Medium-sized bakeries top buns and long rolls with custard or cream by hand. The work is slow, and the weight varies from bun to bun. They need an automatic bread topping machine: a conveyor belt carries trays under nozzles that pipe straight lines or patterns such as zigzags. The buyer is the bakery itself. Its own staff load, clean and adjust the machine, and change products several times a day.

The maker builds food machinery. It has sheet, tube, welding and machining shops, and nearby suppliers for castings, mouldings, gears, spinning, surface treatment and standard drives.

| Need | Target or limit |
|---|---|
| Volume | 60 a year |
| Build cost | under 9,000 US dollars |
| Tray | EN 13390, 600 x 400 mm, 600 across the belt; six rows 100 mm apart |
| Rate | 6 trays a minute, zigzag turns 40 mm apart, up to 0.6 litre a tray |
| Pattern width | 50 mm or less up to 90 mm or more |
| Nozzle height over belt | settable from 35 to 100 mm |
| Load on belt | 20 kg |
| Filling on board | at least 30 litres; load up to 40 kg |
| Filling pressure | up to 6 bar |
| Length, depth, height | 2,400 x 1,350 x 1,800 mm |
| Belt height | 700 to 850 mm, to meet the benches |
| Mass | 300 kg, rolled by two people |
| Site supply | 220 V single phase, 2.5 kW; air at 0.6 MPa |
| Surroundings | flour dust, wet wiping, no hosing |
| Cleaning | filling path stripped with ordinary hand tools in 30 minutes |
| Hygiene, electrics | EN 1672-2, EN 60204-1 |
| Guarding | no moving trap point within reach while running |

The designer's answer:

**Six ribbons on a moving tray**

Six trays a minute leaves 10 s for each. A 400 mm tray with zigzag turns 40 mm apart needs ten full swings. At 100 swings a minute that takes 6 s, and the belt creeps at 67 mm/s. The remaining 4 s must cover lowering the nozzles, lifting them and bringing up the next tray.

I could hold the tray still and move the nozzles in two directions. That needs a 400 mm slide on top of the cross motion, plus a frame to carry it. The belt already moves along the tray and can reverse, so I make it the pattern's long axis and only swing the nozzles across.

For the swing I compare a screw with a crank. A screw of 10 mm lead at 3,000 rpm reaches 500 mm/s and would let the screen set any width. It also has to reverse 200 times a minute, and it costs more. The cost limit decides for the crank. Its pin stands in one of three seats, at radius 20, 35 or 50 mm, which gives patterns 40, 70 or 100 mm wide. A spigot takes the link's force, and a knob only holds it down.

I allow 20 kg for everything that swings. At 100 rpm and 50 mm radius with a 130 mm link, peak acceleration is 10.5² x 0.05 x (1 + 50/130) = 7.6 m/s², so the link needs about 150 N plus hose drag. A 400 W servo through a 30:1 worm gives 1.27 x 30 x 0.66 = 25 N m, or 500 N at the widest seat. The narrowest would get 1,250 N, and short peaks nearly twice as much, so the screen asks for the seat, and the controller holds the crank's torque to 10, 17.5 or 25 N m, which is 500 N at each.

A portal over the belt would be stiffer, but its front leg would stand where staff reach in to the swinging nozzles. I choose an arm from a rear column: a 40 x 60 x 5 stainless tube with a 15 mm profile rail beneath. With 200 N hanging 550 mm out, the tube bends 200 x 550³ / (3 x 193,000 x 407,500) = 0.14 mm. The column's own give comes on top and has to be measured.

Height is a separate axis. Two 16 mm rods run in ball bushings, and a rack on a 15 mm pitch-radius pinion lifts the bar. Bar, valves and hose drag come to about 11 kg, or 110 N. The 100 W servo gives 0.32 x 20 x 0.9 / 0.015 = 384 N, which I rate at 360 N. A rack runs back under load, so this motor has a brake.

Straight lines don't need any of this. I put six plain nozzles on a fixed bar between two posts, fed through a hand valve. They have no needles, which saves six valves and cylinders; reversing the pump draws the cream back at the end of a line.

**Cream that must not be beaten**

Pistons would meter well, but a ribbon runs for 6 s. Six pistons would each have to hold 0.1 litre, say 40 mm bore by 80 mm stroke, and refill between trays. A lobe pump feeds without a break and opens from the front. Mine has two three-lobe rotors on 50 mm centres and sweeps about 0.14 litre a turn. If slip takes a fifth, 0.1 litre a second needs only 55 rpm, which is gentle on whipped cream.

At 6 bar the torque is 600,000 x 0.00014 / 2π = 13 N m. The 750 W servo and 10:1 reducer give 21 N m. Each rotor carries 0.6 x 66.2 x 46.5 = 1,850 N, overhung 58 mm from its front bearing. The shaft, 24 mm thick behind the rotor, yields about 0.06 mm at the rotor's middle and 0.1 mm at its front end, against a chamber gap of 0.35 mm. Timing gears keep the rotors apart. A pressure switch takes the drive's torque off at 6 bar; the hoses are rated for 12.

The swinging row needs a clean cut-off, and the site has air. Each needle has a 16 mm cylinder that shuts it with 201 mm² x 0.6 = 120 N; cream on the 5 mm needle pushes back with 12 N. One solenoid valve works all six. An unused row is closed at its own throttle.

The hopper is a 450 mm cylinder on a cone and holds about 38 litres. At 60 a year a press tool makes no sense, and a rolled cone has a seam to polish inside. Spinning from 1.5 mm sheet needs only a former and leaves no seam.

**A long belt on a short cabinet**

The rollers stand 2,020 mm apart, so trays can queue on both sides of the nozzles. The belt is 640 mm wide with guide strips inside its edges, which run beside the roller ends and keep it on track. It slides on a 2 mm stainless bed over five cross members. With 20 kg of tray and 5 kg of belt at a friction of 0.3, it needs about 75 N. A second 400 W servo through a 20:1 worm gives 1.27 x 20 x 0.72 = 18 N m, or 390 N at the belt. Using the same motor for belt and crank also means one spare.

The cabinet and column are welded from 50 mm stainless tube with 1.5 mm skins. Sheet is laser-cut and folded, because sixty sets don't repay stamping tools. Pump body and rotors are milled from 316 for the same reason. The link and the plates that locate the planetary reducers are cut to outline first, then bored.

On an uneven floor two diagonal wheels may carry nearly the whole machine. At the 300 kg limit that is 150 kg each, 20 kg more than 130 kg castors bear, so I buy 200 kg ones, and the rest covers an uneven share. Their wheels swing 9 mm clear of the screw feet. Hopper and belt are cleared before the machine is rolled. In use it stands on eight screw feet, four of them under the conveyor's legs.

**Lines to a moving head, and building it**

Drives and controls sit on a plate behind the rear cover, with foam seals and IP54 filters against flour and wet cloths. The cables for pump, crank and carriage climb inside the column. Five lines go on to the carriage in a slack loop, gripped by a gland at each end. Cream hoses are long enough for the full swing and lift.

The frame is welded first. Then come the crank drive, rail, carriage and nozzle bar. The conveyor is built aside with its legs and bolted on at four lugs. The pump and its drive share one doweled foot and go in as a set, followed by pipes, hopper and electrics. A new belt is threaded open and hot-spliced on the machine.

For cleaning, hopper and pipes come off at hand clamps and one knob, tips unscrew by hand, and each valve leaves the bar by one knob. Pump cover and rotor caps share a 13 mm hexagon; hose clips need a screwdriver. The needles come out with their cylinders, once a 19 mm lock nut is loosened.

**What holds and what doesn't**

- Tray and rows: met, six nozzles at 100 mm in each row. The guide shifts 10 mm either way for odd trays.
- Rate and dose: calculated at under 8 s a tray; to be tested with real cream. Piping takes 6 s, a 400 mm advance at 500 mm/s 0.8 s, and two 30 mm lifts at 150 mm/s 0.4 s.
- Pattern width: met, 40 to 100 mm, but changed by hand in three steps.
- Nozzle height: met. The swinging row goes from 14 to 114 mm, the fixed row from 29 to 129 mm in 25 mm steps.
- Belt load: strength met. The bed's discharge end overhangs its last member by 273 mm. All 200 N at its edge would stress it to 200 x 273 / (614 x 2² / 6) = 133 N/mm², and 304 yields at about 200. It may sag 4 to 10 mm under a full tray, depending on how firmly that member holds it. That is well past the nozzles; to be tested. If trays catch or tilt there, ribs under the bed must stiffen it.
- Filling: met for 38 litres; the 40 kg load is to be proved on the finished frame. The rim is 1,595 mm up, so short staff need a step. Lifting cream from a loose stool invites a fall, so a broad non-slip step with a handrail comes with the machine.
- Pressure: the switch cuts the pump's torque at 6 bar; a pressure test remains, and must show that the run-on stays below the hoses' 12.
- Size: met, about 2,134 x 1,190 x 1,596 mm. Belt height: met, 769 mm.
- Mass: estimated at 260 kg, to be weighed. The parts as drawn come to roughly a tenth more, 285 kg. That is without the hood and the pump's interlock, so the 300 kg limit isn't shown to be met until both are drawn and weighed. At 285 kg on an uneven floor two castors would carry 142 kg each against their 200. Rolling by two people: to be tested.
- Supply: 2.5 kW is 11.4 A at 220 V, behind a 16 A breaker. The motors' rated 1,650 W and 120 W at 24 V make 1.77 kW before losses; peak draw to be tested. Air: met, the cylinders work at 0.6 MPa.
- Surroundings: the cabinet's electrics are sealed for wiping, but the pump motor stands in a ventilated bay and the other three in the open; to be tested. All four still need a protection class against flour and wet cloths in their order.
- Cleaning: hand tools met, 30 minutes to be tested.
- EN 1672-2 and EN 60204-1: to be assessed. An open hopper would catch flour dust, which counts against it under the first, so a loose lid spun from 1 mm sheet caps its rim. Fingers can still reach the rotors through the hopper's outlet, and more easily once the hopper is off. The pump therefore needs an interlock that lets it run only with hopper and lid in place. Where its switches can stand has to be worked out, as the lid lies 377 mm above the column.
- Guarding: missed. Pinion and coupling are covered, and link and knob pass the column with a 25 mm finger gap. The nip between the belt and its return roller, under the discharge end, would be open too. A welded angle shuts it on both sides, because the belt can reverse. The belt's guide strips keep it on track, so the roller has only 2 mm of trim either way, and the gaps from the angles' upper edges to belt and roller stay under 5 mm. Lower down, their upright sides stand 6 mm off the roller, or 8 mm once it is trimmed away from them; that gap is to be tried with a test finger. Crank, carriage and nozzle bar run open, for sight and wiping. The machine itself must carry an interlocked hood with clear panels over them. The hood's tray openings have to be worked out for hand reach, and hood and pump interlock share the roughly 15 kg left under the mass limit.
- Cost: not costed. Parts and hours, with hood, interlock and step, have to be added up against the 9,000 dollars before release. The crank, the plain fixed nozzles, the shared motor type and the folded sheet serve it.
- Volume: 60 a year suits these processes, none of which needs a large tool.

One more limit comes from the short cabinet. On the cabinet's feet alone, a 20 kg tray at the belt's end tips with about 170 N m against roughly 700 N m of the machine's own weight. A person sitting there could tip it, so each rail has a leg near either end, with a screw foot that is raised for rolling. The belt ends at most 157 mm beyond the legs, where 100 kg bring about 150 N m against more than 1,900.

The model below still lacks the hood and the pump's interlock, and both hold up its release. The loading step isn't drawn either, but it need only be there at delivery.

design.py (build123d, millimetres) builds the pieces and their assembly, and ends with product, the parts list, where each made piece names the folder of its shop programs. Its other words: bodies: what moves as one, the first standing still; joins: how the copies of a body hold; joints: a tree, each at 0 in the pose drawn; stops: copies that meet at the end of a range; loops: pins that close a linkage; couples: gears, screws, belts and cables; cables: drawn only; order: each copy with the way it comes from, and how far; show: about six seconds of the product at work; carries: the load of its use; yearly: how many are made in a year; spec: the ratings, loads, sizes and flows of such a product; drives: what moves each axis; tools: tool points with their payload; unit: two parts of one bought reducer or screw. Part 1 of 6:

FILE: design.py
"""Automatic bread topping machine: belt conveyor, lobe pump, a fixed row of line nozzles and a moving row of six needle valves.

X runs along the belt, Y from the front rail to the column, Z up from the floor.
Trays run from right to left: along the guide, under both rows and off over the drive roller.
The belt is the pattern's X axis, a crank swings the nozzle bar in Y, and a rack lifts it in Z.

Screws and studs in the crank shaft, carriage, lift and needles go in with food-grade thread locker.
The pump's gear oil and the rack's grease are food grade (NSF H1)."""
import math
from functools import cache

from build123d import *


# ---------------------------------------------------------------- standards
PITCH = {3: 0.5, 4: 0.7, 5: 0.8, 6: 1, 8: 1.25, 10: 1.5, 12: 1.75, 16: 2}  # ISO 261, coarse
CLEAR = {3: 3.4, 4: 4.5, 5: 5.5, 6: 6.6, 8: 9, 10: 11}  # ISO 273, medium
SINK = {5: 11.4}  # ISO 15065, for ISO 10642 heads
CAP_HEAD = {4: (7, 4), 5: (8.5, 5), 6: (10, 6), 8: (13, 8), 10: (16, 10)}  # ISO 4762: across, high
BUTTON_HEAD = {3: (5.7, 1.65), 4: (7.6, 2.2), 5: (9.5, 2.75), 6: (10.5, 3.3), 8: (14, 4.4), 10: (17.5, 5.5)}  # ISO 7380
HEXAGON = {6: (10, 4, 5.2), 8: (13, 5.3, 6.8), 10: (16, 6.4, 8.4), 16: (24, 10, 14.8)}  # flats, bolt head, nut
WASHER = {8: (8.4, 16, 1.6), 10: (10.5, 20, 2)}  # ISO 7089
BEARINGS = {6001: (12, 17.1, 28, 8), 6005: (25, 32, 47, 12), 6204: (20, 28.6, 47, 14)}  # bore, inner ring, outside, width
KEYS = {8: (3, 1.8, 1.4), 10: (3, 1.8, 1.4), 14: (5, 3, 2.3), 16: (5, 3, 2.3), 18: (6, 3.5, 2.8), 19: (6, 3.5, 2.8),
        20: (6, 3.5, 2.8), 25: (8, 4, 3.3)}  # DIN 6885 by shaft: width, depth in the shaft, depth in the hub
PRESS, SLIP, SEAT = 0.02, 0.04, 0.01  # on the diameter; SEAT: at a bearing's ring, which a shoulder, clip or retainer also holds
FINE = 1  # pitch of the small fittings and sensors
LEAD_IN = 0.5  # chamfer at the mouth of a seat

# ---------------------------------------------------------------- cabinet and column
SKIN = 1.5
TUBE, TUBE_WALL, TUBE_R = 50, 2, 2
CAB_W, CAB_D, CAB_LOW, CAB_TOP = 660, 1100, 150, 668
COL_Y, COL_TOP, ROOF_RAIL = 860, 1218, 40
SIDE_X, POST_X = CAB_W / 2, (CAB_W - TUBE) / 2
FRAME_TOP, POST_TOP = CAB_TOP - SKIN, COL_TOP - SKIN
OPEN_W, OPEN_D, OPEN_H = CAB_W - 2 * TUBE, CAB_D - 2 * TUBE, FRAME_TOP - CAB_LOW - 2 * TUBE
OPEN_Z = (CAB_LOW + FRAME_TOP) / 2
COL_GAP, COL_H = CAB_D - COL_Y - 2 * TUBE, POST_TOP - ROOF_RAIL - CAB_TOP
PAN_LIP, PAN_RELIEF, INSET = 20, 2, 0.5
DECK_NOTCH = TUBE + 1  # room round a post, shut by the seam's weld
FLOOR_Z = CAB_LOW + TUBE
WINDOW_X, WINDOW_Z = 45, 1058  # the opening round the pump motor
COVER_W, COVER_LIP, REAR_COVER_Z, COLUMN_COVER_Z = 650, 20, (160, 640), (642, 1212)
REAR_SCREW_Z, COLUMN_SCREW_Z = (210, 405, 600), (690, 930, 1170)
FOAM_W, FOAM_T, FOAM_GAP = 15, 5, 3.5  # the strip under covers and lid, squeezed 30 %
REAR_FOAM_Z, COLUMN_FOAM_Z = (175, 628), (654, 1197)
RIVET_NUT = {4: (6, 10), 5: (7, 11), 6: (9, 14)}  # by thread: hole, length; flush heads
FAN_AT, EXIT_AT, FAN_D = (140, 520), (-130, 290), 116
VENT, VENT_PITCH = (100, 6), 14
GLAND_D, SMALL_GLAND_D, BUTTON_HOLE, MULTI_GLAND_D, MULTI_GLAND_L = 20.2, 12.2, 22.3, 40.2, (24, 8)  # its length before and behind the wall
DECK_SLOT = (120, 1010, 280, 50)  # x, y, long, wide
MOTOR_HOLE, HEAD_HOLE, HOME_HOLE, SWITCH_HOLE = (145, 835), (150, 1085), (245, 1085), (935, 1160)  # cable ways
BOX_HOLE, HAND_HOLE = (980, 1090), (110, 140, 20)  # from the column into the screen box
MAINS_AT, BELT_GLANDS, ISOLATOR_AT = (-150, 1015), ((900, 580), (940, 580)), (980, 950)
AIR_INLET_AT = (955, 238)
REGULATOR_AT, AIR_GLAND_AT = (740, 360), (740, 520)  # outside the left panel
CORNER, CORNER_T, CASTER_AT, CASTER_HOLES = (105, 230), 10, (60, 175), (60, 80)  # a wheel swings 9 clear of its foot
CASTER_H, CASTER_T, WHEEL_D, WHEEL_W, TRAIL = 130, 4, 100, 40, 38
FOOT_D, FOOT_PAD = 112, 8
LUG, LUG_X = (45, 30, 6), SIDE_X + 27
STAY, STAY_X, PANEL_Y, FRAME_EARTH_Z = 25, 245, 830, 611
BACKPLATE, BACKPLATE_Z, BACKPLATE_SCREW_Z = (520, 390, 2), 410, (230, 590)

# ---------------------------------------------------------------- conveyor
CONV_W, RAIL_H, RAIL_LIP, RAIL_T, RAIL_X = 720, 100, 36, 3, (-820, 1076)
RAIL_Z, RAIL_TOP, RAIL_HOLE_Y, MID_Y = CAB_TOP + RAIL_H / 2, CAB_TOP + RAIL_H, 22, CONV_W / 2
DRIVE_X, IDLER_X, ROLLER_Z = -880, 1140, 722
ROLLER_D, ROLLER_WALL, ROLLER_L, HUB_LIP, HUB_L = 90, 3, 620, 5, 22
BELT_W, BELT_T = 640, 2  # stretched 0.15 % by the take-up screws, which nuts lock
V_GUIDE = (6, 4, 4)  # K6 strips inside both edges of the belt, running beside the rollers' ends: base, tip, height
BED_X, BED_W, BED_T = (-828, 1076), 614, 2
MEMBER_X, MEMBER_H, MEMBER_T, MEMBER_NOTCH = (-555, -205, 145, 495, 845), 70, 4, (14, 5)
PLATE_T, PLATE_TONGUE, DRIVE_PLATE_X, IDLER_PLATE_X = 8, 87, (-930, -575), (868, 1194)
DRIVE_BOLT_X, IDLER_BOLT_X, BOLT_RISE = (-711, -601), (893, 1003), 32
UCF, UCF_BOLTS, UCF_T, UCF_H, SHAFT_D = 95, 70, 14, 36, 25  # UCF205
SHAFT_Y, CENTRE_HOLE = (-36, 866), (6, 5.2)  # the drive shaft's ends; across, deep
AXLE_D, AXLE_END, AXLE_OUT = 20, 16, 15
TAKEUP, TAKEUP_X, TAKEUP_SLOT, TAKEUP_SCREWS, TAKEUP_OUT = (116, 60, 20), 1136, 82, (72, 40), 12
RETURN_X, RETURN_D, RETURN_WALL, RETURN_L, RETURN_SEAT = -568, 60, 2, 620, (56.8, 20)
RETURN_Z = ROLLER_Z - ROLLER_D / 2 - BELT_T - RETURN_D / 2
HANGER_X, HANGER_Y, HANGER_T, HANGER_LOW = (-712, -530), 8, 5, 625  # plates that carry the return roller
NIP_GUARD, NIP_GAP, RETURN_TRIM = (23, 30), 4, 2  # the guard's tip from the roller's axis, and its height; its gap to the belt; the axle's play either way
LEG, LEG_X, LEG_BOLTS = (30, 1.5), (-775, 1030), 30
LEG_BOLT_X = [x + side * LEG_BOLTS for x in LEG_X for side in (-1, 1)]
COLLAR_D, COLLAR_L, TRACK_ROD, ROD_LUG = 44, 18, 150, (20, 36, 6)
SCRAPER_X, HOLDER, BLADE, BLADE_HOLE, BLADE_SCREW_Y = -660, (5, 25), (6, 40), 7, (-280, 0, 280)
TRAY_X, TRAY_Z, TRAY_FLOOR, TRAY_H, TRAY_LEAN, WIRE, WIRE_R, CRADLE_Y, BUNG_Y = -596, 531, 140, 61, 65, 8, 14, 30, 14
CRADLE_FOOT, CRADLE_BOLTS = (60, 26, 4), 36
RUNNERS = 90
BAKING_TRAY = 600  # EN 13390 tray 600 x 400, laid across the belt
GUIDE_X, GUIDE_H, GUIDE_Y, ANGLE_FOOT, ANGLE_T, GUIDE_SCREW_X = (415, 1075), 59, MID_Y + BAKING_TRAY / 2, 28, 2, (445, 720, 995)
GUIDE_SHIFT, GUIDE_PACKING, FLARE_L, FLARE_ANGLE = 10, (6.4, 17, 3), 35, 20  # DIN 7349 washers lift the guide over the belt
EYE_BRACKET_X, EYE_BRACKET_H, EYE_SCREW_X, EYE_X, EYE_RISE = (230, 400), 32, (250, 310), 360, 18
EYE_Y, ANGLE_SCREW = 690, 12
BELT_BOX_Y, TORQUE_T, SPACER_D, SPACER_BORE = 775, 5, 25, 10.5
TORQUE_BUSH, TORQUE_BUSH_LIP, TORQUE_WASHER = (14, 22), (30, 4), (10.5, 30, 2.5)

# ---------------------------------------------------------------- bought drives
# flange, length, flange thickness, pilot, pilot height, bolt circle, screw, shaft, shaft length
# The pump's motor has the 110 flange of a medium-inertia series.
SERVO = {100: (40, 116, 5, 30, 2.5, 46, 4, 8, 25), 400: (60, 115, 7, 50, 3, 70, 5, 14, 30), 750: (110, 180, 12, 95, 4, 130, 8, 19, 45)}
PLUG_H = 14
# NMRV by centre distance: length, height over the output, thickness, hub, bore, motor face, bolt circle, screw
WORM_BOX = {40: (100, 71.5, 73, 78, 18, 70, 75, 6), 50: (120, 84, 87, 92, 25, 80, 85, 8)}
WORM_D = 22
# by motor: body, length, adapter length, pilot, pilot height, bolt circle, screw, shaft, shaft length
PLANETARY = {100: (42, 62, 20, 26, 2, 34, 4, 10, 28), 750: (90, 140, 40, 60, 3, 70, 6, 20, 40)}
BELT_RATIO, CROSS_RATIO, LIFT_RATIO, PUMP_RATIO = 20, 30, 20, 10

# ---------------------------------------------------------------- arm, cross slide and crank
ARM_X, ARM_W, ARM_H, ARM_Y = 300, 60, 110, 160
ARM_LOW = COL_TOP - ARM_H
ARM_WINDOW, PANE_T, HOOD_SCREW_Y = (548, 1158, 236, 52), 3, (330, 780)  # window: y, z, long, high
BEAM, BEAM_Y, BEAM_MITRE = (40, 60, 5), 200, 50
BEAM_LOW = POST_TOP - BEAM[1]
GUIDE_RAIL, GUIDE_RAIL_Y, GUIDE_PITCH = 15, (205, 685), 60  # HGR15
GUIDE_SCREW_Y = [GUIDE_RAIL_Y[0] + GUIDE_PITCH * (k + 0.5) for k in range(8)]
BLOCK, BLOCK_H, BLOCK_HOLES, BLOCK_Y = (34, 61.4, 23.7), 28, 26, (300, 600)  # HGH15CA
BLOCK_Z = BEAM_LOW - BLOCK_H
CARRIAGE_X, CARRIAGE_Y, CARRIAGE_Z, CARRIAGE_T = (216, 342), (172, 652), 1050, 10
CARRIAGE_TOP = CARRIAGE_Z + CARRIAGE_T
RISER, RISER_SCREWS, RISER_LAND, RISER_WELL = (40, 56), 30, 8, 8
RISER_H = BLOCK_Z - CARRIAGE_TOP
APRON_Y, APRON_Z, APRON_SCREW_Y = (200, 636), (1046, 1103), (240, 418, 596)
CABLE_BRACKET, CABLE_BRACKET_Y, CABLE_BRACKET_SCREW_Y = (60, 3), 676, (600, 635)  # across its eye, thick
CRANK_X, CRANK_Y, CROSS_BOX_Z = 288, 767, 900  # link and knob pass 25 from the column, ISO 13854's gap for a finger
CRANK_R, CRANK_T, LINK_L, LINK_T, LINK_Z, LINK_EYE, LINK_END = 50, 15, 130, 10, 1003, 24, 36
THROWS, PIN_SPIGOT = (20, 35, CRANK_R), (12, 6)  # the knob moves the pin for patterns 40, 70 or 100 wide
FLOAT_DOWN, FLOAT_UP = 3, 8  # the link's bearing slides on the carriage's pin, so the crank pin lifts out of its seat
PIN_D, PIN_BORE, END_TAP, RACK_TAP = 17, 8.4, 16, 22  # link pins; depths of the M8 in shaft ends
CRANK_Z = CROSS_BOX_Z + (WORM_BOX[40][2] + WORM_BOX[40][3]) / 2 + 3
CRANK_ANGLE = -math.degrees(math.asin(CRANK_R / (2 * LINK_L)))  # from +x, at mid stroke
LINK_Y, CROSS_RANGE = CRANK_Y - LINK_L, [-CRANK_R, CRANK_R]
BOX_SHELF, BOX_SHELF_Y = (100, 24, 4), 722
SHELF_PLATE, SHELF_PLATE_Z = (110, 80, 6), 908  # carries the whole channel into the post
HOME_AT, HOME_SWITCH, HOME_SCREWS = (620, 1171), (16, 36, 6), 9  # on the beam: it sees the rear block pass mid stroke

# ---------------------------------------------------------------- lift and needle valves
BAR_X, BAR_T, BAR_Y, BAR_Z, BAR_H, BAR_NOSE = 256, 20, (68, 642), 868, 60, 35
BAR_TOP = BAR_Z + BAR_H
NOZZLE_PITCH, NOZZLES, KNOB_Z, KNOB_SLOT = 100, 6, 880, (50, 8.5)
BAR_GROOVE, TONGUE = (12, 3), (11.9, 2.5)  # they keep each valve upright and at its height
NOZZLE_Y = [MID_Y + NOZZLE_PITCH * (k - (NOZZLES - 1) / 2) for k in range(NOZZLES)]
LIFT_DOWN, LIFT_UP, LIFT_ROD_D, LIFT_ROD_Y = 60, 40, 16, (195, 585)
BUSHING_D, BUSHING_L, BUSHING_FLANGE, BUSHING_T, BUSHING_PCD = 28, 70, 37, 6, 38  # LMK16LUU, hanging through the carriage
BUSHING_PLAY = 0.5
BUSHING_TOP = CARRIAGE_TOP + BUSHING_T
LIFT_ROD_L, STOP_COLLAR = BUSHING_TOP + LIFT_DOWN - BAR_TOP, (26, 10)
LIFT_HOME_AT, LIFT_HOME_OUT, HOME_GAP, FLAG_L = (BAR_X, 630), 6, 1.5, 80  # the switch sees a locked bolt on the bar
LIFT_MODULE, PINION_TEETH, PINION_W, PINION_Z, BACKLASH = 1.5, 20, 12, 1082, 0.1
PINION_HUB = (22, 7)
PINION_R, RACK_PITCH_X = LIFT_MODULE * PINION_TEETH / 2, LIFT_ROD_D / 2 - LIFT_MODULE
PINION_X, RACK_L, RACK_GAPS = BAR_X + RACK_PITCH_X + PINION_R, 232, range(-11, 16)
RACK_BUSH_D, RACK_BUSH_L, RACK_BUSH_LIP = 22, 18, (27, 3)
LIFT_BRACKET, LIFT_BRACKET_Y, LIFT_BRACKET_SCREWS = (68, 43, 8), 382, 44
PINION_GUARD_Y, PINION_GUARD_Z, PINION_GUARD_RISES = 346, CARRIAGE_TOP + RACK_BUSH_LIP[1] + 0.5, (-2, 12)
SOLENOID_AT, SOLENOID_SCREWS, SOLENOID_PORTS = (296, 200), 16, ((7, 12), (-7, 12), (-7, 26))  # supply, open, shut
VALVE, VALVE_R, VALVE_Z, VALVE_BACK = (39, 24, 92), 5, 865, 27  # VALVE_BACK: from the needle to the bar
VALVE_X = BAR_X - BAR_T / 2 - VALVE_BACK
VALVE_STEP = (6, 75)  # its back stands off the lift's collars and bushings from this height on
INLET_RISE, CHAMBER_D, CHAMBER_H, NEEDLE_GUIDE, LEAK_RISE, LEAK_D, SEAL_H = 32, 10, 45, 4, 53, 6, 5
TIP_L, TIP_COLLAR, TIP_OUTLET = 22, (22, 6), 3.5
TIP_THREAD, TIP_PITCH, TIP_THREAD_L, TIP_SPIGOT, TIP_BORE, SEAT_DROP = 16, 1.5, 20, (14, 3), 8, 11
TIP_RING, TIP_RING_ROOM = (10, 2.5), 2  # O-ring on the tip's end, squeezed 20 %, and tight enough in its socket to stay there
TIP_TOP, TIP_TAP = TIP_THREAD_L + TIP_SPIGOT[1], TIP_THREAD_L + 1.5 * TIP_PITCH
TIP_SOCKET = TIP_TOP + TIP_RING_ROOM
NEEDLE_D, NEEDLE_PLAY, NEEDLE_END, NEEDLE_THREAD, NEEDLE_TOP, STROKE = 5, 0.3, 4.2, 7, 62, 10
NEEDLE_RELIEF, TOMMY_D, TOMMY_RISE, NEEDLE_NUT = (3.8, 1.5), 2, 51, (8, 15)  # a tommy bar holds the needle while its DIN 6334 nut is tightened
OVERTRAVEL = 5  # stroke that the cylinder has in hand when the needle is on its seat
POINT = math.tan(math.radians(31))  # rise of a 118 degree drill point
NEEDLE_LOW = -SEAT_DROP - (TIP_BORE - NEEDLE_END) / 2 * POINT
# Pin cylinder 16 x 15 of the CJP2 type: nose M14 x 1 with a lock nut, rod 6 with flats and an M5 end
CYLINDER_W, CYLINDER_L, CYLINDER_BORE, NOSE_D, NOSE_L, NOSE_NUT, AIR_PORT_Z = 20, 46, 16, 14, 6, (19, 4), (9.5, 41.5)
AIR_BOW, AIR_LEAD = 36, 18  # the tubes from cylinder to cylinder bow out, so that each valve slides to either end of its slot

# ---------------------------------------------------------------- fixed row
LINE_POST, LINE_POST_X, LINE_POST_TOP = (30, 3), 72, 1033
LINE_BAR, LINE_BAR_Z, LINE_SCREW_RISE, LINE_STEPS = (46, 58, 4), 845, 38, (-25, 0, 25, 50, 75)
LINE_BAR_X = LINE_POST_X + LINE_POST[0] / 2
LINE_X, LINE_POST_Y, LINE_NOZZLE_L, BARB_BORE = LINE_BAR_X + 28, 21, 58, 7

# ---------------------------------------------------------------- pump, hopper and pipes
PUMP_X, PUMP_Y, PUMP_Z, PUMP_R = -100, 416, 1120, 52  # PUMP_Y: the joint of body and gear case
GEAR_MODULE, GEAR_TEETH, GEAR_W, GEAR_HUB, GEAR_HUB_D = 2, 25, 18, 6, 32
CENTRES = GEAR_MODULE * GEAR_TEETH
BODY_L, BODY_BACK, PORT_D, PORT_L, PORT_AT, PUMP_COVER_T, COVER_BOSS, COVER_BOSS_R = 58, 11, 34, 33, 29, 12, 5, 34
ROTOR_TIP, ROTOR_ROOT, ROTOR_LOBE, ROTOR_BORE = 33.1, 16.6, 12.3, 16  # the rotors sweep 0.14 litre a turn
LAND_D, ROTOR_RECESS, ROTOR_SOCKET = 24, 12, 7
HUB_RING, HUB_GROOVE = (20, 2), (20.8, 2.6)  # O-ring, squeezed 20 %; its groove's diameter and width
CAP_DISC, CAP_HEXAGON, CAP_STUD, CAP_RELIEF = 6, (13, 5.5), 11, (4.5, 2)
TIP_GAP, END_GAP, SHIM = 0.35, 0.25, (16, 22, 0.5)  # DIN 988 shims behind the rotors set the end gaps
ROTOR_L, CHAMBER_R = BODY_L - BODY_BACK - 2 * END_GAP, ROTOR_TIP + TIP_GAP
STUDS, STUD_L, DOWEL_X = (86, 83), 90, 69
O_RING_R, O_RING_CORD, O_RING_GROOVE = 37, 2.5, (3.4, 2)
CASE_L, GEAR_ROOM, BEARING_AT, LID_T, WEEP_D, WEEP_L = 124, (29, 34), (18, 78), 12, 33, 10
JOURNAL_D, PUMP_COLLAR_D, GEAR_BORE, DRIVE_END_D, DRIVE_SHAFT_L, IDLE_SHAFT_L, ROTOR_TAP = BEARINGS[6005][0], 30, 20, 18, 186, 119, 13
RETAINER_T, RETAINER_HOLE, RETAINER_SCREWS = 2, 41, 38
CREAM_SEAL, OIL_SEAL, LID_OIL_SEAL = (LAND_D, 35, 7), (LAND_D, 40, 7), (DRIVE_END_D, 30, 7)  # DIN 3760
SHAFT_HOLE, LID_HOLE, DRAIN_D, DRAIN_X, KEYWAY_R = 27, 22, 7, 20, 0.5
SIGHT_AT, SIGHT_THREAD, OIL_PLUG_AT, OIL_PLUG_THREAD = (-38, 0), (16, 1.5), (-34, -21), (10, FINE)  # in the lid
CLIP_GROOVE, CLIP_T = (19, 1.3), 1.2  # DIN 471 for 20: diameter, width
FILLER_AT, PUMP_FOOT_W, PUMP_FOOT_FRONT, PUMP_FOOT_Y, PUMP_FOOT_BOLTS = 100, 60, 484, 512, 28
FOOT_DOWELS, FOOT_WELL, SHELF_BOLTS, SHELF_BOLT_Y = 36, (18, 15), 40, (498, 606)
COUPLING, COUPLING_Y = (55, 70), 572
PEDESTAL_Y, PEDESTAL_T, PEDESTAL_R, GUARD_SCREW_DROP = 658, 12, 48, 30
PEDESTAL_BOLTS, PEDESTAL_BOLT_Z, PEDESTAL_GAP = (24, 50), 1025, 2  # on the foot's end, clear of the shelf
SHELF, SHELF_Y, SHELF_Z = (130, 60, 5), 482, 985
HOPPER_D, HOPPER_H, HOPPER_CONE, HOPPER_RIM, HOPPER_R = 450, 160, 220, 10, 4.5
HOPPER_LID = (238, 12, 1)  # radius, depth of its edge, thickness
PIPE, PIPE_WALL, NECK, FERRULE_L, LONG_FERRULE_L, GASKET_T, CAP_T = 38, 1.5, 51, 12.7, 28.6, 1.6, 6.4
GASKET_FREE = 2  # GASKET_T when clamped
FERRULE_D, FERRULE_RIM, BEAD_D, BEAD = {PIPE: 50.5, NECK: 64}, 2.85, {PIPE: 43.5, NECK: 56.5}, (3, 1.5)  # ISO 2852 clamp ferrules
TEE_RUN, TEE_BRANCH, ELBOW_R, SPOOL_L, BALL_VALVE_L = 38, 22, 38, 20, 94
OUTLET_D, OUTLET_L, HOSE_D, HOSE_BORE = 12, 62, 14, 10
HOSE_ON, HOSE_CLIP = 20, (13.4, 15, 7)  # how far a hose is pushed over its barb; the clip's bore, outside and width
MANIFOLD_LUG, MANIFOLD_LUG_AT = (30, 4), (559, 955)
LINE_TUBE, PATTERN_TUBE = (128, 42), (190, 70)  # length, pitch of the outlets
PORT_Y, UNION, PORT_CONE = PUMP_Y - PORT_AT, 2 * FERRULE_L + GASKET_T, (NECK - PORT_D) / 2 - PIPE_WALL
HOPPER_Z, PIPE_Z = PUMP_Z + PUMP_R + FERRULE_L + GASKET_T + LONG_FERRULE_L, PUMP_Z - PUMP_R - UNION - TEE_BRANCH
BALL_VALVE_Y = PORT_Y - TEE_RUN - SPOOL_L - BALL_VALVE_L / 2
LINE_UNION_Y = BALL_VALVE_Y - BALL_VALVE_L / 2 - UNION / 2
LINE_TEE = (PUMP_X, LINE_UNION_Y - UNION / 2 - SPOOL_L - ELBOW_R, PIPE_Z - ELBOW_R - TEE_BRANCH)
PATTERN_TEE = (PUMP_X + ELBOW_R + SPOOL_L + TEE_BRANCH, PORT_Y + TEE_RUN + ELBOW_R, PIPE_Z)

# ---------------------------------------------------------------- screen box and electrics
BOX_Y, BOX_Z, BOX_TOP_W, BOX_LEAN = (858, 1143), (995, 1212), 72, 15
BOX_RIM = 16  # of the frame under the lid at the box's rear end
BOX_H, BOX_L = BOX_Z[1] - BOX_Z[0], BOX_Y[1] - BOX_Y[0] - 2 * SKIN
BOX_LOW_W = BOX_TOP_W + BOX_H * math.tan(math.radians(BOX_LEAN))
SCREEN, SCREEN_CUT, SCREEN_AT = (204, 145), (192, 138), (118, 92)  # 7 inch panel; along the box, down its face
BUTTON_Y, BUTTON_DROPS, STOP_DROP = 254, (26, 66, 106), 148
DRIVE_SIZE, DRIVE_Z = (50, 160, 150), 325
DRIVE_AT = {"Pump drive": -195, "Belt drive": -125, "Cross drive": -55, "Lift drive": 15}
FILTER_X, EARTH_AT, DIN_Z, DIN_L, DIN_SCREW_X = 100, (215, 440), 520, 460, (-200, 0, 200)
UNIT_SCREWS = DRIVE_SIZE[1] + 12
# on the DIN rail: x, width, height, depth
DIN = {"Terminals": (-195, 60, 55, 45), "Breaker": (-142, 36, 82, 72), "Contactor": (-96, 45, 78, 86), "Power supply": (-46, 40, 125, 113),
       "Safety relay": (-8, 23, 100, 114), "Brake relay": (18, 16, 78, 70), "PLC": (115, 160, 90, 80)}


# ================================================================ modelling helpers
UP, DOWN = ((0, 0, 1), (1, 0, 0)), ((0, 0, -1), (1, 0, 0))
FRONT, BACK = ((0, -1, 0), (1, 0, 0)), ((0, 1, 0), (-1, 0, 0))
RIGHT, LEFT = ((1, 0, 0), (0, 1, 0)), ((-1, 0, 0), (0, -1, 0))
ON_BASE, UNDER = (Align.CENTER, Align.CENTER, Align.MIN), (Align.CENTER, Align.CENTER, Align.MAX)
CUT = Mode.SUBTRACT


def at(x=0, y=0, z=0, way=UP, turn=0):
    """A place whose own z points that way, turned about it."""
    return Plane((x, y, z), x_dir=way[1], z_dir=way[0]).location * Rot(0, 0, turn)


def corners(w, h=None):
    return [(i * w / 2, j * (h or w) / 2) for i in (-1, 1) for j in (-1, 1)]


def bolt_circle(d):
    return corners(d / math.sqrt(2))


def polar(r, angle):
    return r * math.cos(math.radians(angle)), r * math.sin(math.radians(angle))


def tap_drill(d, pitch):
    return round(d - pitch + 0.001, 1)


def outline(points):
    """A sketch through corners (x, y) or (x, y, radius)."""
    ends = []
    for before, here, after in zip([points[-1], *points], points, [*points[1:], points[0]]):
        p, r = Vector(*here[:2]), here[2] if len(here) > 2 else 0
        a, b = (Vector(*before[:2]) - p).normalized(), (Vector(*after[:2]) - p).normalized()
        half = math.radians(a.get_angle(b)) / 2
        leg = r / math.tan(half)
        ends.append((p + a * leg, p + (a + b).normalized() * (r / math.sin(half) - r) if r else None, p + b * leg))
    edges = []
    for (start, mid, end), following in zip(ends, [*ends[1:], ends[0]]):
        if mid is not None:
            edges.append(Edge.make_three_point_arc(start, mid, end))
        if (following[0] - end).length > 1e-6:
            edges.append(Edge.make_line(end, following[0]))
    face = Face(Wire(edges))
    return face if face.normal_at().Z > 0 else -face


def oblong(x0, x1, y0, y1, r=0):
    return outline([(x0, y0, r), (x1, y0, r), (x1, y1, r), (x0, y1, r)])


def centred(w, h, r=0, x=0, y=0):
    return oblong(x - w / 2, x + w / 2, y - h / 2, y + h / 2, r)


def slot(length, width, x=0, y=0):
    return centred(length, width, width / 2, x, y)


def folded(points, t, r=None):
    """The section of a bent sheet. The points run along its outside, and every bend turns left, with inside radius r."""
    r, p = r or t, [Vector(*q) for q in points]
    normals = [Vector(0, 0, 1).cross(b - a).normalized() for a, b in zip(p, p[1:])]
    inside = [q + (m + n) * (t / (1 + m.dot(n))) for q, m, n in zip(p, [normals[0], *normals], [*normals, normals[-1]])]
    bent = [0 < k < len(p) - 1 for k in range(len(p))]
    return outline([(q.X, q.Y, (r + t) * b) for q, b in zip(p, bent)] + [(q.X, q.Y, r * b) for q, b in zip(inside, bent)][::-1])


def half_section(points):
    """A sketch of (radius, z) corners, to revolve about Z."""
    return Plane.XZ * outline(points)


def gear_outline(module, teeth):
    """20 degree involute teeth, one of them centred on +x; each flank is two arcs."""
    pitch, pressure = module * teeth / 2, math.radians(20)
    base, root, tip = pitch * math.cos(pressure), pitch - 1.25 * module, pitch + module
    involute = lambda a: math.tan(a) - a
    half = lambda r: math.degrees((math.pi * module / 2 - BACKLASH) / (2 * pitch) + involute(pressure) - involute(math.acos(min(base / r, 1))))
    radii = [base + (tip - base) * f for f in (0, 0.15, 0.4, 0.7, 1)]
    edges = []
    for k in range(teeth):
        mid, step = 360 * k / teeth, 360 / teeth
        for side in (-1, 1):
            flank = [polar(r, mid + side * half(r)) for r in radii]
            edges += [Edge.make_line(polar(root, mid + side * half(root)), flank[0]),
                      Edge.make_three_point_arc(*flank[:3]), Edge.make_three_point_arc(*flank[2:])]
        edges.append(Edge.make_three_point_arc(*(polar(tip, mid + a) for a in (-half(tip), 0, half(tip)))))
        edges.append(Edge.make_three_point_arc(*(polar(root, mid + a) for a in (half(root), step / 2, step - half(root)))))
    face = Face(Wire.combine(edges)[0])
    return face if face.normal_at().Z > 0 else -face


def block(x0, x1, y0, y1, z0, z1, mode=Mode.ADD):
    with Locations((x0, y0, z0)):
        Box(x1 - x0, y1 - y0, z1 - z0, align=Align.MIN, mode=mode)


def boss(d, z0, z1, place=None, mode=Mode.ADD):
    """A cylinder along the place's z."""
    with Locations((place or Location()) * Pos(0, 0, z0)):
        Cylinder(d / 2, z1 - z0, align=ON_BASE, mode=mode)


def hexagon(flats, z0, z1, place=None, mode=Mode.ADD):
    extrude((place or Location()) * Pos(0, 0, z0) * outline([polar(flats / math.sqrt(3), 60 * k) for k in range(6)]), z1 - z0, mode=mode)


def holes(places, d, depth):
    """Plain holes, from each place down its z."""
    with Locations(*places):
        Cylinder(d / 2, depth, align=UNDER, mode=CUT)


def through(spots, d, t):
    """Holes through a plate that lies on z = 0."""
    holes([at(x, y, t) for x, y in spots], d, t)


def drilled(places, d, depth):
    """Blind holes that end in the drill's point."""
    holes(places, d, depth)
    with Locations(*[p * at(z=-depth, way=DOWN) for p in places]):
        Cone(d / 2, 0, d / 2 * POINT, align=ON_BASE, mode=CUT)


def tapped(places, d, depth, pitch=None):
    """Blind threads, drilled two pitches deeper."""
    pitch = pitch or PITCH[d]
    holes(places, d, depth)
    drilled(places, tap_drill(d, pitch), depth + 2 * pitch)


def reamed(places, d, depth):
    """Blind holes for dowels; the drill goes a little deeper."""
    holes(places, d, depth)
    drilled(places, d - 0.3, depth + 1)


def led_in(places, d, c=LEAD_IN):
    """A 45 degree chamfer at the mouths of holes."""
    with Locations(*[p * at(way=DOWN) for p in places]):
        Cone(d / 2 + c, d / 2, c, align=ON_BASE, mode=CUT)


def seats(places, d, depth):
    """Bores with a lead-in."""
    holes(places, d, depth)
    led_in(places, d)


def countersunk(places, d, depth):
    """Clearance holes for ISO 10642 screws."""
    holes(places, CLEAR[d], depth)
    with Locations(*[p * at(way=DOWN) for p in places]):
        Cone(SINK[d] / 2, 0, SINK[d] / 2, align=ON_BASE, mode=CUT)


def plug_spots(watts):
    """Where the power and the encoder cable leave a servo, in its own coordinates."""
    size, length = SERVO[watts][:2]
    return [(size / 2 + PLUG_H, 0, -f * length) for f in (0.5, 0.87)]


def keyway(d, z0, z1, r=0):
    """A hub's bore and its keyway toward +x; a hub that is hardened has round corners there."""
    width, _, depth = KEYS[d]
    boss(d, z0, z1, mode=CUT)
    extrude(Pos(0, 0, z0) * oblong(0, d / 2 + depth, -width / 2, width / 2, r), z1 - z0, mode=CUT)


def key_place(d, z):
    """The floor of a keyseat on the +x side of a shaft along Z."""
    return at(d / 2 - KEYS[d][1], 0, z, RIGHT, 90)


def keyseat(d, z, length):
    extrude(key_place(d, z) * slot(length, KEYS[d][0]), d / 2, mode=CUT)


def fitted_key(d, z0, z1):
    """The key that a bought shaft comes with."""
    width, _, depth = KEYS[d]
    block(0, d / 2 + depth - 0.3, -width / 2, width / 2, z0, z1)


# ================================================================ frame and skins
def box_tube(length, w=TUBE, h=TUBE, wall=TUBE_WALL, r=TUBE_R):
    """A length of hollow section, up Z from 0."""
    with BuildPart() as tube:
        extrude(centred(w, h, r), length)
        extrude(centred(w - 2 * wall, h - 2 * wall, max(r - wall, 0)), length, mode=CUT)
    return tube.part


def round_tube(d, wall, length):
    with BuildPart() as tube:
        boss(d, 0, length)
        boss(d - 2 * wall, 0, length, mode=CUT)
    return tube.part


def pan(w, h, openings=()):
    """A panel with four lips. Its face lies on z = 0; openings are (x, y, diameter)."""
    with BuildPart() as panel:
        for plane, across, along in ((Plane.XZ, w, h), (Plane.YZ, h, w)):
            section = folded([(-across / 2, PAN_LIP), (-across / 2, 0), (across / 2, 0), (across / 2, PAN_LIP)], SKIN)
            extrude(plane * section, along / 2 - 2 * SKIN - PAN_RELIEF, both=True)
        block(-w / 2 + 2 * SKIN, w / 2 - 2 * SKIN, -h / 2 + 2 * SKIN, h / 2 - 2 * SKIN, 0, SKIN)
        for x, y, d in openings:
            through([(x, y)], d, SKIN)
    return panel.part


@cache
def make_front_post():
    return box_tube(FRAME_TOP - CAB_LOW)


@cache
def make_rear_post():
    with BuildPart() as post:
        add(box_tube(POST_TOP - CAB_LOW))
        holes([at(0, TUBE / 2, z - CAB_LOW, BACK) for z in REAR_SCREW_Z + COLUMN_SCREW_Z], RIVET_NUT[5][0], TUBE_WALL)
    return post.part


@cache
def make_column_post():
    return box_tube(POST_TOP - FRAME_TOP)


@cache
def make_side_rail():
    return box_tube(OPEN_D)


@cache
def make_cross_rail():
    return box_tube(OPEN_W)


@cache
def make_roof_rail():
    return box_tube(OPEN_W, h=ROOF_RAIL)


@cache
def make_roof_tie():
    return box_tube(COL_GAP, h=ROOF_RAIL)


@cache
def make_panel_stay():
    with BuildPart() as stay:
        add(box_tube(FRAME_TOP - FLOOR_Z, STAY, STAY))
        holes([at(0, STAY / 2, z - FLOOR_Z, BACK) for z in (*BACKPLATE_SCREW_Z, FRAME_EARTH_Z)], RIVET_NUT[5][0], TUBE_WALL)
    return stay.part


@cache
def make_corner_plate():
    """Carries a foot and a caster; the cabinet's corner is its origin."""
    with BuildPart() as plate:
        extrude(outline([(0, 0, TUBE_R), (TUBE, 0, 3), (CORNER[0], CORNER[1] / 2, 20), (*CORNER, 15), (0, CORNER[1], 3)]), CORNER_T)
        through([(TUBE / 2, TUBE / 2)], 16, CORNER_T)
        through([(CASTER_AT[0] + x, CASTER_AT[1] + y) for x, y in corners(*CASTER_HOLES)], 8, CORNER_T)
    return plate.part


@cache
def make_rail_lug():
    length, width, t = LUG
    with BuildPart() as lug:
        extrude(outline([(0, -width / 2), (length, -width / 2, 6), (length, width / 2, 6), (0, width / 2)]), t)
        through([(LUG_X - SIDE_X, 0)], CLEAR[6], t)
    return lug.part


@cache
def make_front_panel():
    return pan(OPEN_W, OPEN_H)


REGULATOR_SPOTS = [(REGULATOR_AT[0], REGULATOR_AT[1] + side * UNIT_SCREWS / 2) for side in (-1, 1)]


@cache
def make_left_panel():
    openings = [(*p, GLAND_D) for p in BELT_GLANDS] + [(*p, RIVET_NUT[4][0]) for p in REGULATOR_SPOTS] + [(*AIR_GLAND_AT, MULTI_GLAND_D)]
    return pan(OPEN_D, OPEN_H, [(y - CAB_D / 2, z - OPEN_Z, d) for y, z, d in openings])


@cache
def make_right_panel():
    return pan(OPEN_D, OPEN_H, [(CAB_D / 2 - AIR_INLET_AT[0], AIR_INLET_AT[1] - OPEN_Z, GLAND_D)])


@cache
def make_floor_pan():
    return pan(OPEN_W, OPEN_D, [(MAINS_AT[0], CAB_D / 2 - MAINS_AT[1], GLAND_D)])


@cache
def make_deck():
    x, y, length, width = DECK_SLOT
    with BuildPart() as deck:
        extrude(oblong(-SIDE_X, SIDE_X, 0, CAB_D, TUBE_R), SKIN)
        for side in (-1, 1):
            for post_y in (COL_Y, CAB_D - TUBE):
                extrude(centred(DECK_NOTCH, DECK_NOTCH, 0, side * POST_X, post_y + TUBE / 2), SKIN, mode=CUT)
        extrude(slot(length, width, x, y), SKIN, mode=CUT)
    return deck.part


def channel_section(w, h, t, r):
    return folded([(w / 2, -h), (w / 2, 0), (-w / 2, 0), (-w / 2, -h)], t, r)


@cache
def make_column_front():
    """Stands on the deck between the column's posts, open at the top left round the pump motor."""
    half, sill = OPEN_W / 2, WINDOW_Z - CAB_TOP
    with BuildPart() as panel:
        extrude(outline([(-half, 0), (half, 0), (half, COL_H), (WINDOW_X, COL_H), (WINDOW_X, sill, 6), (-half, sill)]), SKIN)
        extrude(Pos(PUMP_X, SHELF_Z - CAB_TOP) * channel_section(SHELF[0] + 1, SHELF[1] + 0.5, SHELF[2] + 1, 1.25 * SHELF[2] - 1.5), SKIN, mode=CUT)
        through([(x, z - CAB_TOP) for x, z in (MOTOR_HOLE, HEAD_HOLE)], MULTI_GLAND_D, SKIN)
        through([(HOME_HOLE[0], HOME_HOLE[1] - CAB_TOP)], SMALL_GLAND_D, SKIN)
    return panel.part


@cache
def make_column_right():
    with BuildPart() as panel:
        extrude(oblong(0, COL_GAP, 0, COL_H), SKIN)
        extrude(centred(*HAND_HOLE, BOX_HOLE[0] - COL_Y - TUBE, BOX_HOLE[1] - CAB_TOP), SKIN, mode=CUT)
    return panel.part


@cache
def make_column_left():
    with BuildPart() as panel:
        extrude(oblong(0, COL_GAP, 0, WINDOW_Z - CAB_TOP), SKIN)
        through([(ISOLATOR_AT[0] - COL_Y - TUBE, ISOLATOR_AT[1] - CAB_TOP)], BUTTON_HOLE, SKIN)
    return panel.part


BAY_GLANDS = [(PEDESTAL_Y + PLANETARY[750][1] - z, PUMP_Z) for _, _, z in plug_spots(750)] + [SWITCH_HOLE]


@cache
def make_motor_bay():
    """Floor and wall that shut the open corner round the pump motor off from the wiring; its origin is the window's lower corner."""
    reach, height, depth = SIDE_X - INSET - SKIN + WINDOW_X, POST_TOP - WINDOW_Z, CAB_D - COL_Y
    with BuildPart() as bay:
        extrude(Plane.XZ.offset(-depth) * folded([(-reach, -SKIN), (SKIN, -SKIN), (SKIN, height)], SKIN), depth - INSET - SKIN)
        for y in (0, depth - TUBE):
            block(-reach, -OPEN_W / 2 - WINDOW_X, y, y + TUBE, -SKIN, 0, CUT)
            block(0, SKIN, y, y + TUBE, height - ROOF_RAIL, height, CUT)
        holes([at(0, y - COL_Y, z - WINDOW_Z, LEFT) for y, z in BAY_GLANDS], GLAND_D, SKIN)
    return bay.part


@cache
def make_roof():
    with BuildPart() as roof:
        extrude(centred(CAB_W, CAB_D - COL_Y, TUBE_R), SKIN)
    return roof.part


def cover_sheet(low, high, screws):
    """Lips along its top and bottom keep it flat on its foam."""
    with BuildPart() as cover:
        extrude(Plane.YZ * folded([(high - low, SKIN - COVER_LIP), (high - low, SKIN), (0, SKIN), (0, SKIN - COVER_LIP)], SKIN), COVER_W / 2, both=True)
        through([(side * POST_X, z - low) for side in (-1, 1) for z in screws], CLEAR[5], SKIN)
    return cover.part


@cache
def make_rear_cover():
    with BuildPart() as cover:
        add(cover_sheet(*REAR_COVER_Z, REAR_SCREW_Z))
        through([(x, z - REAR_COVER_Z[0]) for x, z in (FAN_AT, EXIT_AT)], FAN_D, SKIN)
    return cover.part


@cache
def make_column_cover():
    """Its openings air the pump motor's bay only."""
    low = COLUMN_COVER_Z[0]
    with BuildPart() as cover:
        add(cover_sheet(*COLUMN_COVER_Z, COLUMN_SCREW_Z))
        extrude(oblong(-OPEN_W / 2, -OPEN_W / 2 + 70, WINDOW_Z + 20 - low, CAB_TOP + COL_H - low, 6), SKIN, mode=CUT)
        extrude([slot(*VENT, PUMP_X, WINDOW_Z + 20 - low + VENT_PITCH * k) for k in range(7)], SKIN, mode=CUT)
    return cover.part


def foam_frame(low, high, screws):
    """Drawn at its free thickness, over the posts and two rails."""
    half = FOAM_W / 2
    with BuildPart() as foam:
        extrude(oblong(-POST_X - half, POST_X + half, low - half, high + half), FOAM_T)
        extrude(oblong(half - POST_X, POST_X - half, low + half, high - half), FOAM_T, mode=CUT)
        through([(side * POST_X, z) for side in (-1, 1) for z in screws], CLEAR[5], FOAM_T)
    return foam.part


@cache
def make_rear_foam():
    return foam_frame(*REAR_FOAM_Z, REAR_SCREW_Z)


@cache
def make_column_foam():
    half = FOAM_W / 2
    with BuildPart() as foam:
        add(foam_frame(*COLUMN_FOAM_Z, COLUMN_SCREW_Z))
        block(half - POST_X, WINDOW_X + half, WINDOW_Z - half, WINDOW_Z + half, 0, FOAM_T)  # along the bay's floor and wall
        block(WINDOW_X - half, WINDOW_X + half, WINDOW_Z, COLUMN_FOAM_Z[1], 0, FOAM_T)
    return foam.part


UNIT_SPOTS = [(x, DRIVE_Z + side * UNIT_SCREWS / 2) for x in [*DRIVE_AT.values(), FILTER_X] for side in (-1, 1)]
DIN_SPOTS = [(x, DIN_Z) for x in DIN_SCREW_X]


@cache
def make_backplate():
    w, h, t = BACKPLATE
    with BuildPart() as plate:
        extrude(centred(w, h, 6), t)
        through([(side * STAY_X, z - BACKPLATE_Z) for side in (-1, 1) for z in BACKPLATE_SCREW_Z], CLEAR[5], t)
        through([(x, z - BACKPLATE_Z) for x, z in UNIT_SPOTS + DIN_SPOTS], RIVET_NUT[4][0], t)
        through([(EARTH_AT[0], EARTH_AT[1] - BACKPLATE_Z)], RIVET_NUT[5][0], t)
    return plate.part


def channel(w, h, t, length):
    """Open below; its top lies on z = 0, and it runs from y = 0 to length."""
    with BuildPart() as part:
        extrude(Plane.XZ * channel_section(w, h, t, 1.25 * t), length, dir=(0, 1, 0))
    return part.part


SHELF_SPOTS = [(side * SHELF_BOLTS / 2, y) for y in SHELF_BOLT_Y for side in (-1, 1)]


@cache
def make_pump_shelf():
    with BuildPart() as shelf:
        add(channel(*SHELF, CAB_D - 10 - SHELF_Y))
        holes([at(x, y - SHELF_Y) for x, y in SHELF_SPOTS], CLEAR[8], SHELF[2])
        holes([at(SHELF[0] / 2, MANIFOLD_LUG_AT[0] - SHELF_Y, MANIFOLD_LUG_AT[1] - SHELF_Z, RIGHT)], RIVET_NUT[6][0], SHELF[2])
    return shelf.part


@cache
def make_gearbox_shelf():
    with BuildPart() as shelf:
        add(channel(*BOX_SHELF, COL_Y - SHELF_PLATE[2] - BOX_SHELF_Y))
        holes([at(0, CRANK_Y - BOX_SHELF_Y)], 40, BOX_SHELF[2])
        holes([at(x, CRANK_Y - BOX_SHELF_Y + y) for x, y in bolt_circle(WORM_BOX[40][6])], CLEAR[6], BOX_SHELF[2])
    return shelf.part


@cache
def make_shelf_plate():
    w, h, t = SHELF_PLATE
    with BuildPart() as plate:
        extrude(centred(w, h, 4), t)
    return plate.part


# ================================================================ arm and screen box
HOME_SPOTS = [(HOME_AT[0] + side * HOME_SCREWS / 2, HOME_AT[1]) for side in (-1, 1)]


@cache
def make_arm_beam():
    """Runs from the column, at z = 0, to a mitred nose; +y is up."""
    w, h, wall = BEAM
    length, cut = COL_Y - BEAM_Y, h * math.tan(math.radians(BEAM_MITRE))
    with BuildPart() as beam:
        add(box_tube(length, w, h, wall, wall))
        extrude(Plane.YZ * outline([(-h / 2, length), (h / 2, length - cut), (h / 2, length)]), w, both=True, mode=CUT)
        holes([at(0, -h / 2, COL_Y - y, FRONT) for y in GUIDE_SCREW_Y], 4, wall)
        holes([at(0, h / 2, COL_Y - y, BACK) for y in HOOD_SCREW_Y], 5, wall)
        holes([at(-w / 2, z - BEAM_LOW - h / 2, COL_Y - y, LEFT) for y, z in HOME_SPOTS], 3, wall)
    return beam.part


def cheek_outline():
    return outline([(0, 0), (COL_Y - ARM_Y, 0), (COL_Y - ARM_Y, ARM_H), (0, ARM_H, ARM_H)])


@cache
def make_arm_cheek():
    with BuildPart() as cheek:
        extrude(cheek_outline(), SKIN)
    return cheek.part


@cache
def make_window_cheek():
    y, z, length, height = ARM_WINDOW
    with BuildPart() as cheek:
        extrude(cheek_outline(), SKIN)
        extrude(centred(length, height, 4, y - ARM_Y, z - ARM_LOW), SKIN, mode=CUT)
    return cheek.part


@cache
def make_arm_hood():
    length = COL_Y - ARM_Y
    with BuildPart() as hood:
        extrude(Plane.YZ * folded([(length, ARM_H), (0, ARM_H), (0, 0)], SKIN, ARM_H - SKIN), ARM_W / 2 - SKIN, both=True)
        holes([at(0, y - ARM_Y, ARM_H) for y in HOOD_SCREW_Y], CLEAR[5], SKIN)
    return hood.part


@cache
def make_arm_pane():
    with BuildPart() as pane:
        extrude(centred(ARM_WINDOW[2] + 24, ARM_WINDOW[3] + 24, 5), PANE_T)
    return pane.part


def box_face(along, down):
    """A place on the screen box's sloping face, in the box's own coordinates."""
    return at(BOX_TOP_W, along, BOX_H) * Rot(0, -BOX_LEAN, 0) * at(z=-down, way=RIGHT)


@cache
def make_box_shell():
    with BuildPart() as shell:
        extrude(Plane.XZ * folded([(0, 0), (BOX_LOW_W, 0), (BOX_TOP_W, BOX_H), (0, BOX_H)], SKIN), BOX_L, dir=(0, 1, 0))
        extrude(box_face(*SCREEN_AT) * centred(*SCREEN_CUT, 1), -SKIN, mode=CUT)
        holes([box_face(BUTTON_Y, drop) for drop in (*BUTTON_DROPS, STOP_DROP)], BUTTON_HOLE, SKIN)
    return shell.part


def box_corners(inset):
    """The corners of the screen box's end, drawn in on all sides."""
    lean = math.radians(BOX_LEAN)
    slope = lambda y: BOX_LOW_W - y * math.tan(lean) - inset / math.cos(lean)
    return [(inset, inset), (slope(inset), inset), (slope(BOX_H - inset), BOX_H - inset), (inset, BOX_H - inset)]


BOX_SCREW_SPOTS = box_corners((BOX_RIM + 1) / 2)


@cache
def make_box_end():
    with BuildPart() as end:
        extrude(outline([(x, y, 2 * SKIN if x else 0) for x, y in box_corners(0)]), SKIN)
    return end.part


@cache
def make_box_frame():
    """The opening lets a hand reach the screen's clamps and the buttons' nuts."""
    with BuildPart() as frame:
        add(make_box_end())
        extrude(outline([(x, y, 6) for x, y in box_corners(BOX_RIM)]), SKIN, mode=CUT)
        through(BOX_SCREW_SPOTS, RIVET_NUT[4][0], SKIN)
    return frame.part


@cache
def make_box_lid():
    with BuildPart() as lid:
        add(make_box_end())
        through(BOX_SCREW_SPOTS, CLEAR[4], SKIN)
    return lid.part


@cache
def make_box_foam():
    with BuildPart() as foam:
        extrude(outline(box_corners(BOX_RIM - FOAM_W)), FOAM_T)
        extrude(outline(box_corners(BOX_RIM)), FOAM_T, mode=CUT)
        through(BOX_SCREW_SPOTS, CLEAR[4], FOAM_T)
    return foam.part


@cache
def make_box_back():
    with BuildPart() as back:
        extrude(oblong(0, BOX_L, SKIN, BOX_H - SKIN), SKIN)
        extrude(centred(*HAND_HOLE, BOX_HOLE[0] - BOX_Y[0] - SKIN, BOX_HOLE[1] - BOX_Z[0]), SKIN, mode=CUT)
    return back.part

# ================================================================ conveyor
RAIL_BOLTS = [(x, side * BOLT_RISE) for x in DRIVE_BOLT_X + IDLER_BOLT_X for side in (-1, 1)]
ANGLE_SPOTS = [(x, EYE_Y + ANGLE_SCREW) for x in GUIDE_SCREW_X + EYE_SCREW_X]
AXIS_RISE = ROLLER_Z - RAIL_Z
V_GUIDE_Y = (ROLLER_L + V_GUIDE[0]) / 2  # from the belt's middle; 1 of play against each roller end


def conveyor_rail(inward, top_screws):
    """A C section along X, its web's outside on y = 0."""
    h = RAIL_H / 2
    points = [(inward * RAIL_LIP, inward * h), (0, inward * h), (0, -inward * h), (inward * RAIL_LIP, -inward * h)]
    with BuildPart() as rail:
        extrude(Plane.YZ.offset(RAIL_X[0]) * folded(points, RAIL_T, 1.25 * RAIL_T), RAIL_X[1] - RAIL_X[0])
        holes([at(x, 0, z, FRONT if inward > 0 else BACK) for x, z in RAIL_BOLTS], CLEAR[10], RAIL_T)
        holes([at(x, inward * RAIL_HOLE_Y, -h, DOWN) for x in (-LUG_X, LUG_X, *CRADLE_BOLT_X, *LEG_BOLT_X)]
              + [at(x, y - CONV_W, h) for x, y in top_screws], RIVET_NUT[6][0], RAIL_T)
    return rail.part


@cache
def make_front_rail():
    return conveyor_rail(1, ())


@cache
def make_rear_rail():
    return conveyor_rail(-1, ANGLE_SPOTS)


@cache
def make_cross_member():
    half = MID_Y - RAIL_T
    with BuildPart() as member:
        extrude(outline([(-half, -MEMBER_H), (half, -MEMBER_H), (half, -5), (half - 5, 0), (5 - half, 0), (-half, -5)]), MEMBER_T)
        extrude([slot(140, 34, x, -MEMBER_H / 2) for x in (-255, -85, 85, 255)], MEMBER_T, mode=CUT)
        extrude([centred(MEMBER_NOTCH[0], 2 * MEMBER_NOTCH[1], 2, side * V_GUIDE_Y) for side in (-1, 1)], MEMBER_T, mode=CUT)  # the belt's strips pass here
    return member.part


@cache
def make_slider_bed():
    with BuildPart() as bed:
        extrude(centred(BED_X[1] - BED_X[0], BED_W, 6), BED_T)
    return bed.part


def end_plate(tip, neck, tail, radius, bolt_x, origin):
    """A head as deep as the rail, and a tongue that lies inside it."""
    h, t = RAIL_H / 2, PLATE_TONGUE / 2
    points = [(tip, -h, radius), (neck, -h, 2), (neck, -t, 2), (tail, -t, 5), (tail, t, 5), (neck, t, 2), (neck, h, 2), (tip, h, radius)]
    with BuildPart() as plate:
        extrude(outline([(x - origin, y, r) for x, y, r in points]), PLATE_T)
        through([(x - origin, side * BOLT_RISE) for x in bolt_x for side in (-1, 1)], 10, PLATE_T)  # M10
    return plate.part


@cache
def make_drive_plate():
    with BuildPart() as plate:
        add(end_plate(DRIVE_PLATE_X[0], RAIL_X[0] - 3, DRIVE_PLATE_X[1], 8, DRIVE_BOLT_X, DRIVE_X))
        through([(0, AXIS_RISE)], SHAFT_D + 7, PLATE_T)
        through([(x, AXIS_RISE + y) for x, y in corners(UCF_BOLTS)], 10, PLATE_T)  # UCF205: M10 at 70
    return plate.part


@cache
def make_idler_plate():
    with BuildPart() as plate:
        add(end_plate(IDLER_PLATE_X[1], RAIL_X[1] + 3, IDLER_PLATE_X[0], 22, IDLER_BOLT_X, TAKEUP_X))
        extrude(centred(TAKEUP_SLOT, AXLE_END + 0.4, 5, 0, AXIS_RISE), PLATE_T, mode=CUT)
        through([(x, AXIS_RISE + y) for x, y in corners(*TAKEUP_SCREWS)], 5, PLATE_T)
    return plate.part


@cache
def make_takeup_frame():
    length, height, t = TAKEUP
    with BuildPart() as frame:
        extrude(centred(length, height, 24), t)
        extrude(centred(TAKEUP_SLOT, AXLE_D + 4, 8), t, mode=CUT)
        countersunk([at(x, y, t) for x, y in corners(*TAKEUP_SCREWS)], 5, t)
        holes([at(-length / 2, 0, TAKEUP_OUT, LEFT)], 8, length / 2)  # M8 for the take-up screw
    return frame.part


@cache
def make_roller_tube():
    return round_tube(ROLLER_D, ROLLER_WALL, ROLLER_L - 2 * HUB_LIP)


def roller_hub(bore):
    """A plug whose lip slopes like the belt's strip, its outer face on z = 0; bore: its inside, from the far end back."""
    r, plug, (base, tip, height) = ROLLER_D / 2, ROLLER_D / 2 - ROLLER_WALL - 0.05, V_GUIDE
    with BuildPart() as hub:
        revolve(half_section([(r - height, 0), (r, (base - tip) / 2), (r, HUB_LIP), (plug, HUB_LIP), (plug, HUB_L - 1), (plug - 1, HUB_L), *bore]))
    return hub.part


@cache
def make_drive_hub():
    r = SHAFT_D / 2 + 0.05
    return roller_hub([(r + 0.5, HUB_L), (r, HUB_L - 0.5), (r, 0.5), (r + 0.5, 0)])


@cache
def make_idler_hub():
    _, _, outside, width = BEARINGS[6204]
    r = (outside - SEAT) / 2
    return roller_hub([(r - 3, HUB_L), (r - 3, width), (r, width), (r, 0.5), (r + 0.5, 0)])  # 6204 seat


BELT_KEY_L, BELT_KEY_Z = 50, BELT_BOX_Y + WORM_BOX[50][2] / 2 - SHAFT_Y[0]


@cache
def make_roller_shaft():
    """One ground bar through both hubs; its front end lies on z = 0."""
    across, deep = CENTRE_HOLE
    with BuildPart() as shaft:
        boss(SHAFT_D, 0, SHAFT_Y[1] - SHAFT_Y[0])
        chamfer(shaft.edges().filter_by(GeomType.CIRCLE), 1)
        Cone(across / 2, 0, deep, align=ON_BASE, mode=CUT)
        keyseat(SHAFT_D, BELT_KEY_Z, BELT_KEY_L)
    return shaft.part


AXLE_HALF, AXLE_SHOULDER = MID_Y + AXLE_OUT, MID_Y - RAIL_T - PLATE_T - 0.3


@cache
def make_idler_axle():
    r, end, seat = (AXLE_D + SEAT) / 2, AXLE_END / 2, ROLLER_L / 2 - BEARINGS[6204][3]
    groove = [(r, ROLLER_L / 2), (CLIP_GROOVE[0] / 2, ROLLER_L / 2), (CLIP_GROOVE[0] / 2, ROLLER_L / 2 + CLIP_GROOVE[1]), (r, ROLLER_L / 2 + CLIP_GROOVE[1])]
    half = [(SHAFT_D / 2, seat), (r, seat), *groove, (r, AXLE_SHOULDER - 0.5), (r - 0.5, AXLE_SHOULDER), (end, AXLE_SHOULDER),
            (end, AXLE_HALF - 1), (end - 1, AXLE_HALF), (0, AXLE_HALF)]
    with BuildPart() as axle:
        revolve(half_section(half + [(x, -z) for x, z in half[::-1]]))
    return axle.part


@cache
def make_torque_arm():
    """Its origin is on the roller's axis; rubber bushes in the far eye let the gearbox follow the shaft."""
    (x, y), pcd, rim = (DRIVE_BOLT_X[0] - DRIVE_X, -BOLT_RISE - AXIS_RISE), WORM_BOX[50][6], 20
    with BuildPart() as arm:
        extrude(outline([(-45, y - rim, 14), (x + rim, y - rim, 16), (x + rim, y + rim, 16), (45, 45, 14), (-45, 45, 14)]), TORQUE_T)
        through([(0, 0)], 44, TORQUE_T)
        through(bolt_circle(pcd), CLEAR[8], TORQUE_T)
        through([(x, y)], TORQUE_BUSH[1], TORQUE_T)
    return arm.part


TORQUE_BUSH_L = TORQUE_T + 2 * TORQUE_BUSH_LIP[1]
SPACER_L = BELT_BOX_Y + TORQUE_BUSH_LIP[1] - CONV_W
